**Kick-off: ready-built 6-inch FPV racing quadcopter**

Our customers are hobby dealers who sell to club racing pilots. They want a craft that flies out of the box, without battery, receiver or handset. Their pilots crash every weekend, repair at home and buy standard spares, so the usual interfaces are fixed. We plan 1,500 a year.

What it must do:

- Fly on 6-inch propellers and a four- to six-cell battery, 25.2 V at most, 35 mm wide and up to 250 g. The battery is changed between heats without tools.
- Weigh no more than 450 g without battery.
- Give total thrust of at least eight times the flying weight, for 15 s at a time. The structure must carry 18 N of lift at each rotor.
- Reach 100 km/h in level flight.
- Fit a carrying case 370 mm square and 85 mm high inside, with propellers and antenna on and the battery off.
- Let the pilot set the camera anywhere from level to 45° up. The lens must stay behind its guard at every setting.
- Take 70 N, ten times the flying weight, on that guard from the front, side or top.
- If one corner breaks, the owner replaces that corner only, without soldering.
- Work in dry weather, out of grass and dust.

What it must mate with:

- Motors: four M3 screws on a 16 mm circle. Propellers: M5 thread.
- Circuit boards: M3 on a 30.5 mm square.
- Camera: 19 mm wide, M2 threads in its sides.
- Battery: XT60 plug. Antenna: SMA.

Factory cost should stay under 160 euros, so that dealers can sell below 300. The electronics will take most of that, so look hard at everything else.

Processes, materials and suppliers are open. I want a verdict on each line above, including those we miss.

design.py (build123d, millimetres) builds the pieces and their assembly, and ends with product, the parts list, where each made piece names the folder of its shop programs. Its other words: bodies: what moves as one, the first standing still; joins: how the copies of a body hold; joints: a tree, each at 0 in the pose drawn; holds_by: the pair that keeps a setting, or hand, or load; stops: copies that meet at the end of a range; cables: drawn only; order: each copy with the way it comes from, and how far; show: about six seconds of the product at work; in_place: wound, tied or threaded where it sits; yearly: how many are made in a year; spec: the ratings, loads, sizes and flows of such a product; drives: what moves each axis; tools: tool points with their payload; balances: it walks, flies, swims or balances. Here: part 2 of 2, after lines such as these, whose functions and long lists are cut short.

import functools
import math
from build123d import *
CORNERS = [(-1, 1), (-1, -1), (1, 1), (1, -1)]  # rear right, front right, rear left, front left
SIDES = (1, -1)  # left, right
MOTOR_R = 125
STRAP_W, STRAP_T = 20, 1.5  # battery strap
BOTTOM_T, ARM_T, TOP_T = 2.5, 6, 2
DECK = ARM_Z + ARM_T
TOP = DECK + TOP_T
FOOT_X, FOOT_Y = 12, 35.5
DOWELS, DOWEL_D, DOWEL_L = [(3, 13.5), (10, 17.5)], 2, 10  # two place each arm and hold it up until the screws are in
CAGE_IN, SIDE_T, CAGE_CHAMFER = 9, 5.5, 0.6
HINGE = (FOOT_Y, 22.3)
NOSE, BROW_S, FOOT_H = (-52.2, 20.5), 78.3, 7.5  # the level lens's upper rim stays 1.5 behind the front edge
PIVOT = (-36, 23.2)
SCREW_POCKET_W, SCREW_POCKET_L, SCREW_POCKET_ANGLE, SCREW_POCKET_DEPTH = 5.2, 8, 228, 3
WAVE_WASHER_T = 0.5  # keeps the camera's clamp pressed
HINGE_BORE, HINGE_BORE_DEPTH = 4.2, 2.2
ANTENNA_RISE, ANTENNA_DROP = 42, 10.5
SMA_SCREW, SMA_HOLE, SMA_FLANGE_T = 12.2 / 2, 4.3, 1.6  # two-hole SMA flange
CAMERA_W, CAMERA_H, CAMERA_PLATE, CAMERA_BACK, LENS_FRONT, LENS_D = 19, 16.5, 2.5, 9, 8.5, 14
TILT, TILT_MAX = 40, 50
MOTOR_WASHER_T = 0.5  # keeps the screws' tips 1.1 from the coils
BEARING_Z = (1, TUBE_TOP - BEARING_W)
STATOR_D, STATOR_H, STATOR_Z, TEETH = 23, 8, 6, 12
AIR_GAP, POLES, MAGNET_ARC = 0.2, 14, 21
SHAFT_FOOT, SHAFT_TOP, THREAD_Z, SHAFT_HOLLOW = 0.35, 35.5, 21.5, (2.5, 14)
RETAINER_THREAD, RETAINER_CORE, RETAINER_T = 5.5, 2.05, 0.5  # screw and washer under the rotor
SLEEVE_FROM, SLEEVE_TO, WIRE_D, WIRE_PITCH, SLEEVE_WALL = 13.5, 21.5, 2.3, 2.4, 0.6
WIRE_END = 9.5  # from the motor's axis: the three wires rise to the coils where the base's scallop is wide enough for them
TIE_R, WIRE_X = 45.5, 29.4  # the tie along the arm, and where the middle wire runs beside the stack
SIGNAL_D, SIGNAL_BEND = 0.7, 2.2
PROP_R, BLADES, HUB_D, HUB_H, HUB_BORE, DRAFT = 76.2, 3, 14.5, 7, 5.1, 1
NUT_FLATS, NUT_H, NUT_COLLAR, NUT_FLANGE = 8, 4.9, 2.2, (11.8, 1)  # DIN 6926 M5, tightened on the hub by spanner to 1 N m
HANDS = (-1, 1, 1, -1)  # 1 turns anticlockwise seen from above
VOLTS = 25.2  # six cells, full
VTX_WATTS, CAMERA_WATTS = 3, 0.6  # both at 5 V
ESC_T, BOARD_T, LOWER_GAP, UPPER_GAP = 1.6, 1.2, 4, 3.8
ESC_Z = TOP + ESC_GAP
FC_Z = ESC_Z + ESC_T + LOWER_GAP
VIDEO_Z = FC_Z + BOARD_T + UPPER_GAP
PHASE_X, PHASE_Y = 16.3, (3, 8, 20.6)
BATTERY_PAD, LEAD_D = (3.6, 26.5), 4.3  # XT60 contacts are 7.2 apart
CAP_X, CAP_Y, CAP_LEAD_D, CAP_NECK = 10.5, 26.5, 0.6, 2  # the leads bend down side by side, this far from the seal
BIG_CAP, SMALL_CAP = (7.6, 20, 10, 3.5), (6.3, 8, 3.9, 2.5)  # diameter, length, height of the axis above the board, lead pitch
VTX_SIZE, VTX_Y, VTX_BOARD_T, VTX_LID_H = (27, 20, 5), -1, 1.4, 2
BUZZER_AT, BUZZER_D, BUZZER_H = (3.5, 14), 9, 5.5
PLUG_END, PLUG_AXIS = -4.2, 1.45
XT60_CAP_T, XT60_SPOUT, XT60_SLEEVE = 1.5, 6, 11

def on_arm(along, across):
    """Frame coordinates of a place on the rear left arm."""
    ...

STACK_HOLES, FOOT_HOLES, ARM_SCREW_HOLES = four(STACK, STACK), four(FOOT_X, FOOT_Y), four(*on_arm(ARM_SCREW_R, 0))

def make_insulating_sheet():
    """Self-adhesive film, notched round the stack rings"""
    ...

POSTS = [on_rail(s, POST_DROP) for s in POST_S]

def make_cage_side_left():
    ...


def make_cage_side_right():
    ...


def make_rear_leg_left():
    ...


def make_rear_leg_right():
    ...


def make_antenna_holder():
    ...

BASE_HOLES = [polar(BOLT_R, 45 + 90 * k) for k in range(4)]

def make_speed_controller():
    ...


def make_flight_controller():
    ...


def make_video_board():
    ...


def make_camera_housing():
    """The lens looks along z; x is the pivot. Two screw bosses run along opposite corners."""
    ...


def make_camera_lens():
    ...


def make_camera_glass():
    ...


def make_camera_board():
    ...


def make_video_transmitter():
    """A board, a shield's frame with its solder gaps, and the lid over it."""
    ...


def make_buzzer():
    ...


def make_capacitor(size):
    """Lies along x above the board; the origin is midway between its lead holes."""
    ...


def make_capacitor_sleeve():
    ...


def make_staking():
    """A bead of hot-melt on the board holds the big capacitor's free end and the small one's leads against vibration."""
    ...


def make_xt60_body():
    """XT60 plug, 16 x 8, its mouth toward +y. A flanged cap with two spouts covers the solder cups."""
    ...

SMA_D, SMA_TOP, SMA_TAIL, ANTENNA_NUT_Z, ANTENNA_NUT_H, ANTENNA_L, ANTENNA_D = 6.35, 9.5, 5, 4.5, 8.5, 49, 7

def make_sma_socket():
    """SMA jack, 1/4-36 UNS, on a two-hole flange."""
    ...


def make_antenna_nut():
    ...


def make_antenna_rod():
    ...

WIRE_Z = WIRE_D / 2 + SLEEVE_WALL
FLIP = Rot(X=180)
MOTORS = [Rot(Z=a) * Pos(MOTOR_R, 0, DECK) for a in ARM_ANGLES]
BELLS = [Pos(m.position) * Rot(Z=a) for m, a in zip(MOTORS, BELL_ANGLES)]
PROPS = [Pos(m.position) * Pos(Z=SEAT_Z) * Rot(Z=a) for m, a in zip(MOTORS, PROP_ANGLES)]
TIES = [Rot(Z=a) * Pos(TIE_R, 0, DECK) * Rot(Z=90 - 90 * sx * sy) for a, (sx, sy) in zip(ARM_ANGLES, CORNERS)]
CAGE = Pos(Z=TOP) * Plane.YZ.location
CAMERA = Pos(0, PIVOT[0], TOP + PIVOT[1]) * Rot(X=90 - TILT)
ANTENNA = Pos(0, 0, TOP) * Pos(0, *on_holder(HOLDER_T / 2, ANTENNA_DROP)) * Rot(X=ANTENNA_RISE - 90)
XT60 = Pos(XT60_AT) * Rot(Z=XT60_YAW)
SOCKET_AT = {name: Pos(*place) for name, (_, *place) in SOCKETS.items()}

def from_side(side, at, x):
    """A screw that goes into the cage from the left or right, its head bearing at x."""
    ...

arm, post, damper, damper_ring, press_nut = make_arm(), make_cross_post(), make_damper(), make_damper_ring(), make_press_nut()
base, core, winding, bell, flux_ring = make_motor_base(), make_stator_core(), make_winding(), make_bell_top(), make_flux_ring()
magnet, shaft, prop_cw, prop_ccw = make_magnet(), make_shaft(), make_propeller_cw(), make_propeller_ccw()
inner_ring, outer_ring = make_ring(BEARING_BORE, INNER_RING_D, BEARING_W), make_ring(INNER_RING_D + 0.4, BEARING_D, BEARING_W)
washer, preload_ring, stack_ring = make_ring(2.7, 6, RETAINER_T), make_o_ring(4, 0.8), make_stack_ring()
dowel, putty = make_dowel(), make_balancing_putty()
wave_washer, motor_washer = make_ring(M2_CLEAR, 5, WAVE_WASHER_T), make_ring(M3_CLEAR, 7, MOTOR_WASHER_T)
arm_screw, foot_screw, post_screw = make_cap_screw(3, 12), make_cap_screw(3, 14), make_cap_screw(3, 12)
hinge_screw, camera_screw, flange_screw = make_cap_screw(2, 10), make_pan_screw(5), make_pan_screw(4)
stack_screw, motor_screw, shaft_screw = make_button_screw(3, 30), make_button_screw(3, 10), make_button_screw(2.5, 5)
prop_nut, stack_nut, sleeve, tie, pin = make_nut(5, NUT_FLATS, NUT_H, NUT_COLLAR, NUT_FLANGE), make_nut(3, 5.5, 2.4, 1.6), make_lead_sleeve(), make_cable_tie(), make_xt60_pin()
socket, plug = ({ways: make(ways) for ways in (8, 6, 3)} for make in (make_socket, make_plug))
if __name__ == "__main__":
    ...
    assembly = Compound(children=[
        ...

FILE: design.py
        *[m * Pos(x, y, -ARM_T) * FLIP * motor_washer for m in MOTORS for x, y in BASE_HOLES],  # Motor washer
        *[m * Pos(x, y, -ARM_T - MOTOR_WASHER_T) * FLIP * motor_screw for m in MOTORS for x, y in BASE_HOLES],  # Motor screw
        *[m * core for m in MOTORS],  # Stator core
        *[m * winding for m in MOTORS],  # Stator winding
        *[m * Pos(Z=z) * outer_ring for m in MOTORS for z in BEARING_Z],  # Bearing outer ring
        *[m * Pos(Z=z) * inner_ring for m in MOTORS for z in BEARING_Z],  # Bearing inner ring
        *[b * shaft for b in BELLS],  # Motor shaft
        *[b * bell for b in BELLS],  # Bell top
        *[b * flux_ring for b in BELLS],  # Flux ring
        *[b * Rot(Z=k * 360 / POLES) * magnet for b in BELLS for k in range(POLES)],  # Magnet
        *[b * putty for b in BELLS],  # Balancing putty
        *[b * Pos(Z=(SHAFT_FOOT + BEARING_Z[0]) / 2) * preload_ring for b in BELLS],  # Preload ring
        *[b * Pos(Z=SHAFT_FOOT - RETAINER_T) * washer for b in BELLS],  # Shaft washer
        *[b * Pos(Z=SHAFT_FOOT - RETAINER_T) * FLIP * shaft_screw for b in BELLS],  # Shaft screw
        *[p * prop_cw for p, hand in zip(PROPS, HANDS) if hand < 0],  # Propeller CW
        *[p * prop_ccw for p, hand in zip(PROPS, HANDS) if hand > 0],  # Propeller CCW
        *[p * Pos(Z=HUB_H) * prop_nut for p in PROPS],  # Propeller nut
        *[m * sleeve for m in MOTORS],  # Lead sleeve
        *[place * tie for place in TIES],  # Cable tie
        Pos(Z=TOP) * make_insulating_sheet(),  # Insulating sheet-1
        *[Pos(x, y, TOP) * stack_ring for x, y in STACK_HOLES],  # Stack ring
        Pos(Z=ESC_Z) * make_speed_controller(),  # Speed controller-1
        Pos(CAP_X, CAP_Y, ESC_Z + ESC_T) * make_capacitor(BIG_CAP),  # Bulk capacitor-1
        Pos(CAP_X, CAP_Y, ESC_Z + ESC_T) * make_capacitor_sleeve(),  # Capacitor sleeve-1
        Pos(-CAP_X, CAP_Y, ESC_Z + ESC_T) * make_capacitor(SMALL_CAP),  # Polymer capacitor-1
        Pos(0, CAP_Y, ESC_Z + ESC_T) * make_staking(),  # Capacitor staking-1
        *[Pos(x, y, ESC_Z + ESC_T) * damper for x, y in STACK_HOLES],  # Damper
        Pos(Z=FC_Z) * make_flight_controller(),  # Flight controller-1
        *[Pos(x, y, FC_Z + BOARD_T) * damper_ring for x, y in STACK_HOLES],  # Damper ring
        Pos(Z=VIDEO_Z) * make_video_board(),  # Video board-1
        Pos(0, VTX_Y, VIDEO_Z + BOARD_T) * make_video_transmitter(),  # Video transmitter-1
        Pos(*BUZZER_AT, VIDEO_Z + BOARD_T) * make_buzzer(),  # Buzzer-1
        *[Pos(x, y, VIDEO_Z + BOARD_T) * stack_nut for x, y in STACK_HOLES],  # Stack nut
        *[SOCKET_AT[name] * socket[8] for name in ("esc", "fc motors")],  # Motor harness socket
        *[SOCKET_AT[name] * plug[8] for name in ("esc", "fc motors")],  # Motor harness plug
        *[SOCKET_AT[name] * socket[6] for name in ("fc video", "video")],  # Video harness socket
        *[SOCKET_AT[name] * plug[6] for name in ("fc video", "video")],  # Video harness plug
        SOCKET_AT["camera"] * socket[3],  # Camera socket-1
        SOCKET_AT["camera"] * plug[3],  # Camera plug-1
        XT60 * make_xt60_body(),  # Battery plug-1
        *[XT60 * Pos(X=side * BATTERY_PAD[0]) * pin for side in SIDES],  # Battery plug pin
        Pos(X=CAGE_IN) * CAGE * make_cage_side_left(),  # Cage side left-1
        Pos(X=-CAGE_IN) * CAGE * make_cage_side_right(),  # Cage side right-1
        Pos(X=CAGE_IN) * CAGE * make_rear_leg_left(),  # Rear leg left-1
        Pos(X=-CAGE_IN) * CAGE * make_rear_leg_right(),  # Rear leg right-1
        CAGE * Pos(HINGE) * Rot(Z=ANTENNA_RISE) * make_antenna_holder(),  # Antenna holder-1
        *[CAGE * Pos(at) * post for at in POSTS],  # Cross post
        *[from_side(side, at, CAGE_IN + SIDE_T) * post_screw for side in SIDES for at in POSTS],  # Post screw
        *[from_side(side, HINGE, CAGE_IN + SIDE_T - HINGE_BORE_DEPTH) * hinge_screw for side in SIDES],  # Hinge screw
        *[from_side(side, PIVOT, CAGE_IN + SIDE_T - SCREW_POCKET_DEPTH) * wave_washer for side in SIDES],  # Camera washer
        *[from_side(side, PIVOT, CAGE_IN + SIDE_T - SCREW_POCKET_DEPTH + WAVE_WASHER_T) * camera_screw for side in SIDES],  # Camera screw
        CAMERA * make_camera_housing(),  # Camera housing-1
        CAMERA * make_camera_lens(),  # Camera lens-1
        CAMERA * make_camera_glass(),  # Camera glass-1
        CAMERA * make_camera_board(),  # Camera board-1
        ANTENNA * make_sma_socket(),  # Antenna socket-1
        *[ANTENNA * Pos(side * SMA_SCREW, 0, SMA_FLANGE_T) * flange_screw for side in SIDES],  # Flange screw
        ANTENNA * make_antenna_nut(),  # Antenna nut-1
        ANTENNA * make_antenna_rod(),  # Antenna rod-1
    ])


# ---------------------------------------------------------------- wiring
def spot(place, x=0.0, y=0.0, z=0.0):
    return list((place * Pos(x, y, z)).position)


def way(place, x, y, z):
    return list(Vector(spot(place, x, y, z)) - place.position)


def cable(d, colour, points, first, last):
    """A cable through points, leaving along `first` and arriving along `last`."""
    steps = [(Vector(b) - Vector(a)).normalized() for a, b in zip(points, points[1:])]
    ways = [Vector(first), *(a + b for a, b in zip(steps, steps[1:])), Vector(last)]
    return {"d": d, "finish": colour, "through": [["frame", list(p), list(w.normalized())] for p, w in zip(points, ways)]}


def bent(d, colour, corners, radius, on_camera_from=None):
    """A cable of straight runs between corners, with round bends; from one corner on it may move with the camera."""
    corners = [Vector(corner) for corner in corners]
    ways = [(b - a).normalized() for a, b in zip(corners, corners[1:])]
    bends = [[(corners[0], ways[0])]]
    for at, into, out in zip(corners[1:], ways, ways[1:]):
        half = math.radians(into.get_angle(out)) / 2
        run, rise = radius * math.tan(half), radius / math.cos(half) - radius
        bends.append([(at - into * run, into), (at + (out - into).normalized() * rise, (into + out).normalized()), (at + out * run, out)] if half > 0.1 else [(at, (into + out).normalized())])
    bends.append([(corners[-1], ways[-1])])
    return {"d": d, "finish": colour, "through": [["camera" if k >= (on_camera_from or len(bends)) else "frame", list(p), list(w)] for k, bend in enumerate(bends) for p, w in bend]}


def phase_wire(sx, sy, lane):
    """From the winding, along the arm, through the tie, to its pad under the speed controller. The inner wire curls round the arm screw at two diameters, as fine-strand silicone wire allows."""
    across, low, high = (lane - 1) * WIRE_PITCH, DECK + WIRE_D / 2 + 0.2, ESC_Z - WIRE_D / 2
    run = [(MOTOR_R - WIRE_END, across, DECK + 3.5), *[(MOTOR_R - u, across, DECK + WIRE_Z) for u in (SLEEVE_FROM - 2, SLEEVE_TO + 2)], (78, across, DECK + 2.8), (TIE_R + 8, across, low)]
    x = WIRE_X - across
    sweep_in = [[(x, 12, high), (24.5, PHASE_Y[0], high)], [(x, 15, high), (23.5, PHASE_Y[1], high)], [(x, 27.2, high), (x, 16.4, high)]][lane]
    corners = [(*on_arm(u, v), z) for u, v, z in run] + [(x, x + across * math.sqrt(2), low + 0.1), *sweep_in, (PHASE_X, PHASE_Y[lane], high)]
    return bent(WIRE_D, "#f47a38 silicone", [(sx * x, sy * y, z) for x, y, z in corners], (7, 7, 4.5)[lane])


def battery_lead(side, colour):
    x, z = side * BATTERY_PAD[0], ESC_Z + ESC_T + LEAD_D / 2
    return cable(LEAD_D, colour, [(x, BATTERY_PAD[1], z), (x, 44, z + 0.5), spot(XT60, x, -XT60_SLEEVE)], (0, 1, 0), way(XT60, 0, 1, 0))


def harness(start, end, colours):
    """A flat row of wires in a loop in front of the stack."""
    wires = []
    for k, colour in enumerate(colours):
        a, b = (spot(SOCKET_AT[name], k - (len(colours) - 1) / 2, PLUG_END, PLUG_AXIS) for name in (start, end))
        front = min(a[1], b[1]) - SIGNAL_BEND - 0.3
        wires.append(bent(SIGNAL_D, colour + " silicone", [a, (a[0], front, a[2]), (b[0], front, b[2]), b], SIGNAL_BEND))
    return wires


def camera_wire(k, colour):
    """Its loop lets the camera be plugged in ahead of the nose, and follows it through its tilt."""
    a, b = spot(SOCKET_AT["camera"], k - 1, PLUG_END, PLUG_AXIS), spot(CAMERA, -1, k - 1, -CAMERA_BACK - BOARD_T - PLUG_AXIS)
    apart = Vector(k - 1, 0, 0) + Vector(way(CAMERA, 0, k - 1, 0))
    loop = [apart + corner for corner in ((-11, -24, a[2]), (-11, -24.5, TOP + 3), (-11, -30, TOP + 3), (5, -30, TOP + 3))]
    return bent(SIGNAL_D, colour + " silicone", [a, (a[0], loop[0].Y, a[2]), *loop, (loop[-1].X, b[1], b[2]), b], SIGNAL_BEND, on_camera_from=6)


COAX = [(-VTX_SIZE[0] / 2 - 1, VTX_Y, VIDEO_Z + BOARD_T + 3),
        *[(x, y, TOP + z) for x, y, z in ((-22, 1.5, 16.5), (-26, 10, 13), (-22.5, 18.5, 11), (-14, 21.2, 10.2), (-5, 21.8, 9.7), (0, 27, 9.4), (0, 33.5, 9.6))], spot(ANTENNA, z=-SMA_TAIL)]


# ---------------------------------------------------------------- product
def copies(name, count, start=0):
    return [f"{name}-{start + k + 1}" for k in range(count)]


def made(folder, material, finish, **more):
    return {"folder": folder, "material": material, "finish": finish, **more}


def unit(name, finish, material, grams, **more):
    return {"bought": name, "finish": finish, "material": material, "grams": grams, **more}


def thread(male, d, pitch, start, end):
    return {"male": male, "d": d, "pitch": pitch, "from": list(start), "to": list(end)}


def foot_thread(y, side):
    return {"threads": [thread(False, 3, 0.5, (y, 0, side * (FOOT_X - CAGE_IN)), (y, FOOT_H, side * (FOOT_X - CAGE_IN)))]}


def put(names, direction=None, travel=20):
    step = {"put": [names] if isinstance(names, str) else list(names)}
    return step if direction is None else {**step, "from": list(direction), "travel": travel}


ABOVE, BELOW, LEFT, RIGHT, AHEAD = (0, 0, 1), (0, 0, -1), (1, 0, 0), (-1, 0, 0), (0, -1, 0)
PLUGS = [*copies("Motor harness plug", 2), *copies("Video harness plug", 2), "Camera plug-1"]
PROP_NAMES = ["Propeller CW-1", "Propeller CCW-1", "Propeller CCW-2", "Propeller CW-2"]
ROTORS = ["rear right rotor", "front right rotor", "rear left rotor", "front left rotor"]
CAMERA_PARTS = ["Camera housing-1", "Camera lens-1", "Camera glass-1", "Camera board-1"]
CARBON, ALLOY = ("phenolic laminate", "#232325 plastic"), ("aluminium 7075-T6", "#2b2b30 anodised aluminium")
STATOR_NAME = "wound brushless motor stator 2308, 12 teeth, 1950 rpm/V, 25.2 V 985 W"
CAMERA_NAME = f"FPV camera, 19 mm micro CCD, 5 V {CAMERA_WATTS} W"
ANTENNA_NAME = "5.8 GHz dipole antenna with SMA plug"
CAPACITOR_NAME = "electrolytic capacitor 470 uF 35 V, low ESR, 8 x 20"
XT60_NAME = "XT60 battery plug, male, 60 A"
KV, RATED_AMPS, PEAK_AMPS = 1950, 39, 47
LOADED_RPM = 22000  # where the propeller takes the peak torque and gives 16 N: at full pulse width on four cells, at 60 % on six, where each bridge's current limit holds it
NM_PER_AMP = 60 / (2 * math.pi * KV)


def rotor_body(k):
    single = [f"{name}-{k + 1}" for name in ("Motor shaft", "Bell top", "Flux ring", "Preload ring", "Shaft washer", "Shaft screw", "Propeller nut", "Balancing putty")]
    return [*single, PROP_NAMES[k], *copies("Magnet", POLES, k * POLES), *copies("Bearing inner ring", 2, 2 * k)]


def motor_joins(k):
    """The shaft slides through both inner rings by hand; the balls hold each ring, and the O-ring preloads the pair against the shaft's collar."""
    n = k + 1
    return [[f"Stator core-{n}", f"Motor base-{n}", "glue"], [f"Motor shaft-{n}", f"Bell top-{n}", "press"], [f"Flux ring-{n}", f"Bell top-{n}", "glue"],
            *[[name, f"Motor base-{n}", "press"] for name in copies("Bearing outer ring", 2, 2 * k)],
            *threadlocked([f"Shaft screw-{n}", *copies("Motor screw", 4, 4 * k)], [f"Motor shaft-{n}", *[f"Motor base-{n}"] * 4]),
            *[[name, f"Flux ring-{n}", "glue"] for name in [*copies("Magnet", POLES, k * POLES), f"Balancing putty-{n}"]], [f"Cable tie-{n}", f"Arm-{n}", "tie"]]


def motor_steps(k):
    """The magnets go in between the bell's teeth; the rotor is then balanced with putty."""
    n = k + 1
    bearing = [[f"Bearing outer ring-{2 * k + j}", f"Bearing inner ring-{2 * k + j}"] for j in (1, 2)]
    return [{"group": f"bell {n}", "steps": [put(f"Bell top-{n}"), put(f"Motor shaft-{n}", BELOW, 25), put(f"Flux ring-{n}", BELOW), put(copies("Magnet", POLES, k * POLES), BELOW),
                                             put(f"Balancing putty-{n}", BELOW)]},
            {"group": f"motor {n}", "steps": [put(f"Motor base-{n}"), put(bearing[0], BELOW), put(bearing[1], ABOVE), put([f"Stator core-{n}", f"Stator winding-{n}"], ABOVE),
                                              put(f"@bell {n}", ABOVE, 25), put(f"Preload ring-{n}", BELOW), put(f"Shaft washer-{n}", BELOW), put(f"Shaft screw-{n}", BELOW)]}]


def threadlocked(screws, nuts):
    return [[screw, nut, "glue"] for screw, nut in zip(screws, nuts)]


product = {
    "name": "6-inch FPV racing quadcopter",
    "yearly": 1500,
    "pieces": {
        "Arm": made("arm", *CARBON), "Top plate": made("top_plate", *CARBON), "Bottom plate": made("bottom_plate", *CARBON),
        "Cage side left": made("cage_side_left", *ALLOY, **foot_thread(-FOOT_Y, 1)), "Cage side right": made("cage_side_right", *ALLOY, **foot_thread(-FOOT_Y, -1)),
        "Rear leg left": made("rear_leg_left", *ALLOY, **foot_thread(FOOT_Y, 1)), "Rear leg right": made("rear_leg_right", *ALLOY, **foot_thread(FOOT_Y, -1)),
        "Antenna holder": made("antenna_holder", *ALLOY), "Cross post": made("cross_post", *ALLOY),
        "Motor base": made("motor_base", *ALLOY), "Bell top": made("bell_top", *ALLOY),
        "Flux ring": made("flux_ring", "mild steel S235", "#29292c paint"),
        "Motor shaft": made("motor_shaft", "stainless steel 420", "stainless steel"),
        "Propeller CW": made("propeller_cw", "PC", "clear"), "Propeller CCW": made("propeller_ccw", "PC", "clear"),
        "Battery pad": made("battery_pad", "rubber EPDM", "black rubber"), "Insulating sheet": made("insulating_sheet", "PET", "black plastic"),
        "Stack ring": made("stack_ring", "silicone", "#a5d2ee silicone"),
        "Damper": made("damper", "silicone", "#a5d2ee silicone"), "Damper ring": made("damper_ring", "silicone", "#a5d2ee silicone"),
        "Speed controller": made("speed_controller", "FR4", "black plastic"),
        "Flight controller": made("flight_controller", "FR4", "black plastic"),
        "Video board": made("video_board", "FR4", "black plastic"),
        "Stator core": unit(STATOR_NAME, "#2f4a38 paint", "electrical steel", 10),
        "Stator winding": unit(STATOR_NAME, "copper", "copper", 5),
        "Magnet": unit("arc magnet N52SH, 8 x 4.6 x 1.6, nickel plated", "nickel", "neodymium", 0.43),
        "Bearing outer ring": {"bought": "BEARING 684"}, "Bearing inner ring": {"bought": "BEARING 684"},
        "Preload ring": {"bought": "ORING 4x0.8"}, "Shaft washer": {"bought": "ISO7089 M2.5", "finish": "brass"}, "Shaft screw": {"bought": "ISO7380 M2.5x5"},
        "Propeller nut": unit("flanged nylon-insert lock nut DIN 6926 M5, aluminium", "aluminium", "aluminium", 0.9, threads=[thread(False, 5, 0.8, (0, 0, 0), (0, 0, NUT_H))]),
        "Motor screw": {"bought": "ISO7380 M3x10", "finish": "blackened steel"}, "Motor washer": {"bought": "ISO7089 M3", "finish": "blackened steel"},
        "Press nut": {"bought": "CLINCH M3"},  # in laminate, the kind with a knurled shank
        "Arm screw": {"bought": "ISO4762 M3x12", "finish": "blackened steel"},
        "Stack screw": {"bought": "ISO7380 M3x30", "finish": "blackened steel"}, "Stack nut": {"bought": "ISO10511 M3", "finish": "blackened steel"},
        "Dowel": {"bought": f"ISO2338 {DOWEL_D}x{DOWEL_L}"},
        "Battery strap": unit(f"hook-and-loop battery strap, {STRAP_W} wide", "black plastic", "PA6", 3, flexible=True),
        "Balancing putty": unit("epoxy balancing putty", "#3f6fb5 plastic", "resin", 0.02),
        "Foot screw": {"bought": "ISO4762 M3x14", "finish": "blackened steel"}, "Post screw": {"bought": "ISO4762 M3x12", "finish": "blackened steel"},
        "Hinge screw": {"bought": "ISO4762 M2x10", "finish": "blackened steel"}, "Camera screw": {"bought": "ISO7045 M2x5", "finish": "blackened steel"},
        "Camera washer": {"bought": "DIN137 M2", "finish": "blackened steel"}, "Flange screw": {"bought": "ISO7045 M2x4"},
        "Lead sleeve": unit("heat-shrink sleeve 6 mm", "black rubber", "rubber", 0.2),
        "Cable tie": unit("cable tie 2.5 x 100", "black plastic", "PA6", 0.2, flexible=True),
        "Bulk capacitor": unit(CAPACITOR_NAME, "aluminium", "aluminium", 1.7), "Capacitor sleeve": unit(CAPACITOR_NAME, "#1f7a72 plastic", "PET", 0.1),
        "Polymer capacitor": unit("polymer capacitor 100 uF 35 V, 6.3 x 8", "aluminium", "aluminium", 0.5),
        "Capacitor staking": unit("polyamide hot-melt adhesive, Shore A 90", "black plastic", "TPE", 0.2),
        "Video transmitter": unit(f"5.8 GHz video transmitter module 800 mW, 5 V {VTX_WATTS} W, shielded", "nickel", "nickel silver", 6),
        "Buzzer": unit("magnetic buzzer 5 V 30 mA, 9 x 5.5", "black plastic", "PBT-GF30", 0.7),
        **{f"{name} {part}": unit(f"JST SH {part}, {ways} ways, 1 A", "#ece6d4 plastic", "PA6", 0.15)
           for name, ways in (("Motor harness", 8), ("Video harness", 6), ("Camera", 3)) for part in ("socket", "plug")},
        "Battery plug": unit(XT60_NAME, "#2a2a2c plastic", "PA6", 2), "Battery plug pin": unit(XT60_NAME, "gold", "brass", 1),
        "Camera housing": unit(CAMERA_NAME, "#f4701e plastic", "ABS", 1.6, threads=[thread(False, 2, 0.4, (side * CAMERA_W / 2, 0, 0), (side * (CAMERA_W / 2 - 3.3), 0, 0)) for side in SIDES]),
        "Camera lens": unit(CAMERA_NAME, "black plastic", "aluminium", 2.2), "Camera glass": unit(CAMERA_NAME, "#39464a plastic", "glass", 0.4),
        "Camera board": unit(CAMERA_NAME, "#16406e plastic", "FR4", 1.4),
        "Antenna socket": unit("SMA flange jack with U.FL lead", "gold", "brass", 3, threads=[thread(True, SMA_D, 25.4 / 36, (0, 0, SMA_TOP), (0, 0, 3))]),
        "Antenna nut": unit(ANTENNA_NAME, "gold", "brass", 2.2, threads=[thread(False, SMA_D, 25.4 / 36, (0, 0, ANTENNA_NUT_Z), (0, 0, SMA_TOP))]),
        "Antenna rod": unit(ANTENNA_NAME, "#141416 plastic", "PVC", 2.5),
    },
    "bodies": {"frame": ["Bottom plate-1"], **{name: rotor_body(k) for k, name in enumerate(ROTORS)}, "camera": CAMERA_PARTS + copies("Camera screw", 2)},
    "joins": [
        *[join for k in range(4) for join in motor_joins(k)],
        ["Battery pad-1", "Bottom plate-1", "glue"], ["Insulating sheet-1", "Top plate-1", "glue"], ["Battery strap-1", "Bottom plate-1", "tie"],
        *[[name, "Bottom plate-1", "press"] for name in copies("Press nut", 4) + copies("Dowel", 8)], *[[name, "Top plate-1", "press"] for name in copies("Press nut", 4, 4)],
        *[[name, "Speed controller-1", "solder"] for name in ("Bulk capacitor-1", "Polymer capacitor-1", "Motor harness socket-1")],
        *[["Capacitor staking-1", name, "glue"] for name in ("Speed controller-1", "Capacitor sleeve-1")],
        *[[name, "Battery plug-1", "press"] for name in copies("Battery plug pin", 2)],  # the plug comes with them moulded in
        *[[name, name.replace("plug", "socket"), "press"] for name in PLUGS],  # held by their contacts' friction and pulled by hand
        *threadlocked(copies("Arm screw", 4) + copies("Stack screw", 4), copies("Press nut", 8)),
        *threadlocked(copies("Foot screw", 4), ["Rear leg right-1", "Cage side right-1", "Rear leg left-1", "Cage side left-1"]),
        *threadlocked(copies("Post screw", 4), copies("Cross post", 2) * 2),
        *threadlocked(copies("Hinge screw", 2) + copies("Flange screw", 2), ["Antenna holder-1"] * 4),
        *[[name, "Flight controller-1", "solder"] for name in ("Motor harness socket-2", "Video harness socket-1")],
        *[[name, "Video board-1", "solder"] for name in ("Video harness socket-2", "Camera socket-1", "Video transmitter-1", "Buzzer-1")],
    ],
    "joints": [
        *[{"name": name, "type": "hinge", "on": "frame", "moves": name, "at": spot(m, z=STATOR_Z), "axis": [0, 0, hand]} for name, m, hand in zip(ROTORS, MOTORS, HANDS)],
        {"name": "camera tilt", "type": "hinge", "on": "frame", "moves": "camera", "at": spot(CAMERA), "axis": [-1, 0, 0], "range": [-TILT, TILT_MAX - TILT],
         "holds_by": ["Cage side left-1", "Camera housing-1"]},
    ],
    "stops": [{"joint": "camera tilt", "at": at, "between": ["Camera housing-1", "Cage side left-1"]} for at in (-TILT, TILT_MAX - TILT)],
    "drives": [{"joint": name, "by": [f"Stator core-{k + 1}", f"Magnet-{k * POLES + 1}"], "rated": round(NM_PER_AMP * RATED_AMPS, 2), "peak": round(NM_PER_AMP * PEAK_AMPS, 2),
                "speed": LOADED_RPM * 6, "brake": False} for k, name in enumerate(ROTORS)],
    "tools": [{"on": "Battery pad-1", "at": [0, 0, STRAP_T], "payload_kg": 0.25}],  # the battery
    "balances": True,
    # Rails: VBAT 11.1 to 25.2 V from the pilot's battery, XT60 and two 12 AWG leads, 26 A over a flight; at full thrust, for 20 s, 110 A on six cells and 188 A on four, before the speed controller's cap;
    #   it has no fuse, as is usual on racers, is clamped by a 26 V suppressor, and feeds the four bridges (40 V) and two converters (36 V).
    #   9 V 0.1 A for the gate drivers and 3.3 V 0.05 A for their processors, from regulators on the speed controller.
    #   5 V 2 A from the flight controller's converter for transmitter, camera and buzzer.
    #   Logic rail, through a diode each from that 5 V and from USB: 0.1 A for the receiver, and 3.3 V 0.2 A for processor, gyro, overlay chip and flash.
    # Motors: each has its own three-phase bridge (40 A, 50 A for seconds) and three 18 AWG wires, which bear full throttle for 20 s. Each bridge has a shunt and an amplifier,
    #   by which its processor cuts the pulse width at PEAK_AMPS, whatever the throttle, battery or propeller. The board also throttles all four back before its transistors' heat limit, and at the battery current that the XT60 bears. No brakes or encoders: the idle phase gives the rotor's position.
    # Motor harness: VBAT, ground, four DShot signals, current, spare ground. Video harness: 5 V, ground, transmitter control, camera video, overlaid video, buzzer.
    # Camera lead: 5 V, ground, video. Coax: transmitter to antenna socket.
    # Stop, through the receiver that the pilot plugs in: the handset disarms, a lost link stops the motors, the XT60 isolates.
    "cables": [
        *[phase_wire(sx, sy, lane) for sx, sy in CORNERS for lane in range(3)],
        battery_lead(1, "#e23a30 silicone"), battery_lead(-1, "black silicone"),
        *harness("esc", "fc motors", ["red", "black", "white", "white", "white", "white", "yellow", "black"]),
        *harness("fc video", "video", ["red", "black", "white", "yellow", "yellow", "white"]),
        *[camera_wire(k, colour) for k, colour in enumerate(["yellow", "black", "red"])],
        cable(1.8, "#e9e6e2 plastic", COAX, RIGHT, way(ANTENNA, 0, 0, 1)),
    ],
    "order": [
        put("Bottom plate-1"), put(copies("Press nut", 4), BELOW), put(copies("Dowel", 8), ABOVE), *[put(name, ABOVE) for name in copies("Arm", 4)],
        {"group": "top plate", "steps": [put("Top plate-1"), put(copies("Press nut", 4, 4), ABOVE)]}, put("@top plate", ABOVE),
        put(copies("Arm screw", 4), ABOVE), put(copies("Stack screw", 4), BELOW, 35),
        put("Insulating sheet-1", ABOVE, 25), put(copies("Stack ring", 4), ABOVE, 25),
        *[step for k in range(4) for step in motor_steps(k)],
        # On the bench, with the board turned over: the battery leads are soldered first, then the capacitors, then the motors' wires. Board, plug and motors go on together.
        {"group": "speed controller", "steps": [put("Speed controller-1"), put(["Motor harness socket-1", "Polymer capacitor-1"], ABOVE), put(["Bulk capacitor-1", "Capacitor sleeve-1"], ABOVE),
                                                {"put": ["Capacitor staking-1"], "in_place": "poured"}]},
        put(["@speed controller", *[f"@motor {k + 1}" for k in range(4)], "Battery plug-1", *copies("Battery plug pin", 2)], ABOVE, 30),
        put(copies("Motor washer", 16), BELOW), put(copies("Motor screw", 16), BELOW),
        {"put": copies("Lead sleeve", 4), "in_place": "threaded"},  # they come shrunk on the motors' leads
        {"put": copies("Cable tie", 4), "in_place": "tied"},
        {"group": "flight controller", "steps": [put("Flight controller-1"), put(["Motor harness socket-2", "Video harness socket-1"], ABOVE)]},
        put(copies("Damper", 4), ABOVE, 25), put("@flight controller", ABOVE, 25), put(PLUGS[:2], AHEAD, 8),
        {"put": ["Video harness plug-1"], "path": [[0, -4, 0], [0, 0, 10]]}, put(copies("Damper ring", 4), ABOVE),
        {"group": "video board", "steps": [put("Video board-1"), put(["Video harness socket-2", "Camera socket-1", "Video transmitter-1", "Buzzer-1"], ABOVE)]},
        put("@video board", ABOVE), put(copies("Stack nut", 4), ABOVE), put(PLUGS[3:], AHEAD, 8),
        {"group": "antenna holder", "steps": [put("Antenna holder-1"), put("Antenna socket-1", way(ANTENNA, 0, 0, 1)), put(copies("Flange screw", 2), way(ANTENNA, 0, 0, 1))]},
        # The rear legs stand on the frame before the cage meets them, and the hinge screws go in when all four feet are down.
        *[step for name, screw_name in (("Rear leg right-1", "Foot screw-1"), ("Rear leg left-1", "Foot screw-3")) for step in (put(name, ABOVE), put(screw_name, BELOW))],
        put("@antenna holder", way(ANTENNA, 0, 0, 1)),
        {"group": "cage", "steps": [put("Cage side left-1"), put(copies("Cross post", 2), RIGHT), put(copies("Post screw", 2), LEFT), put("Cage side right-1", RIGHT), put(copies("Post screw", 2, 2), RIGHT)]},
        put("@cage", ABOVE, 45), put(["Foot screw-2", "Foot screw-4"], BELOW), put("Hinge screw-1", LEFT), put("Hinge screw-2", RIGHT),
        put(CAMERA_PARTS, AHEAD, 33),  # plugged to its lead ahead of the nose
        *[put(f"{name}-{k}", side) for k, side in ((1, LEFT), (2, RIGHT)) for name in ("Camera washer", "Camera screw")],
        put(["Antenna nut-1", "Antenna rod-1"], way(ANTENNA, 0, 0, 1)), put("Battery pad-1", BELOW), {"put": ["Battery strap-1"], "in_place": "threaded"},
        put(PROP_NAMES, ABOVE), put(copies("Propeller nut", 4), ABOVE),
    ],
    "show": [
        {"move": {"camera tilt": -30}, "seconds": 0.7}, {"move": {"camera tilt": 0}, "seconds": 0.7},
        *[{"move": dict(zip(ROTORS, (360 * t for t in turns))), "seconds": 1.2, "steady": True} for turns in ((2, 2, 2, 2), (5, 5, 6, 6), (9, 8, 10, 9), (13, 11, 13, 13))],
    ],
    "spec": {"grams": 375, "volts": VOLTS, "mates": [["Arm-1", "PCD 16"], ["Motor shaft-1", "M5"], ["Top plate-1", "holes 30.5"]],
             "loads": [{"on": f"Motor base-{k + 1}", "newtons": 18, "way": list(ABOVE)} for k in range(4)]},  # full thrust, with a tenth to spare
}
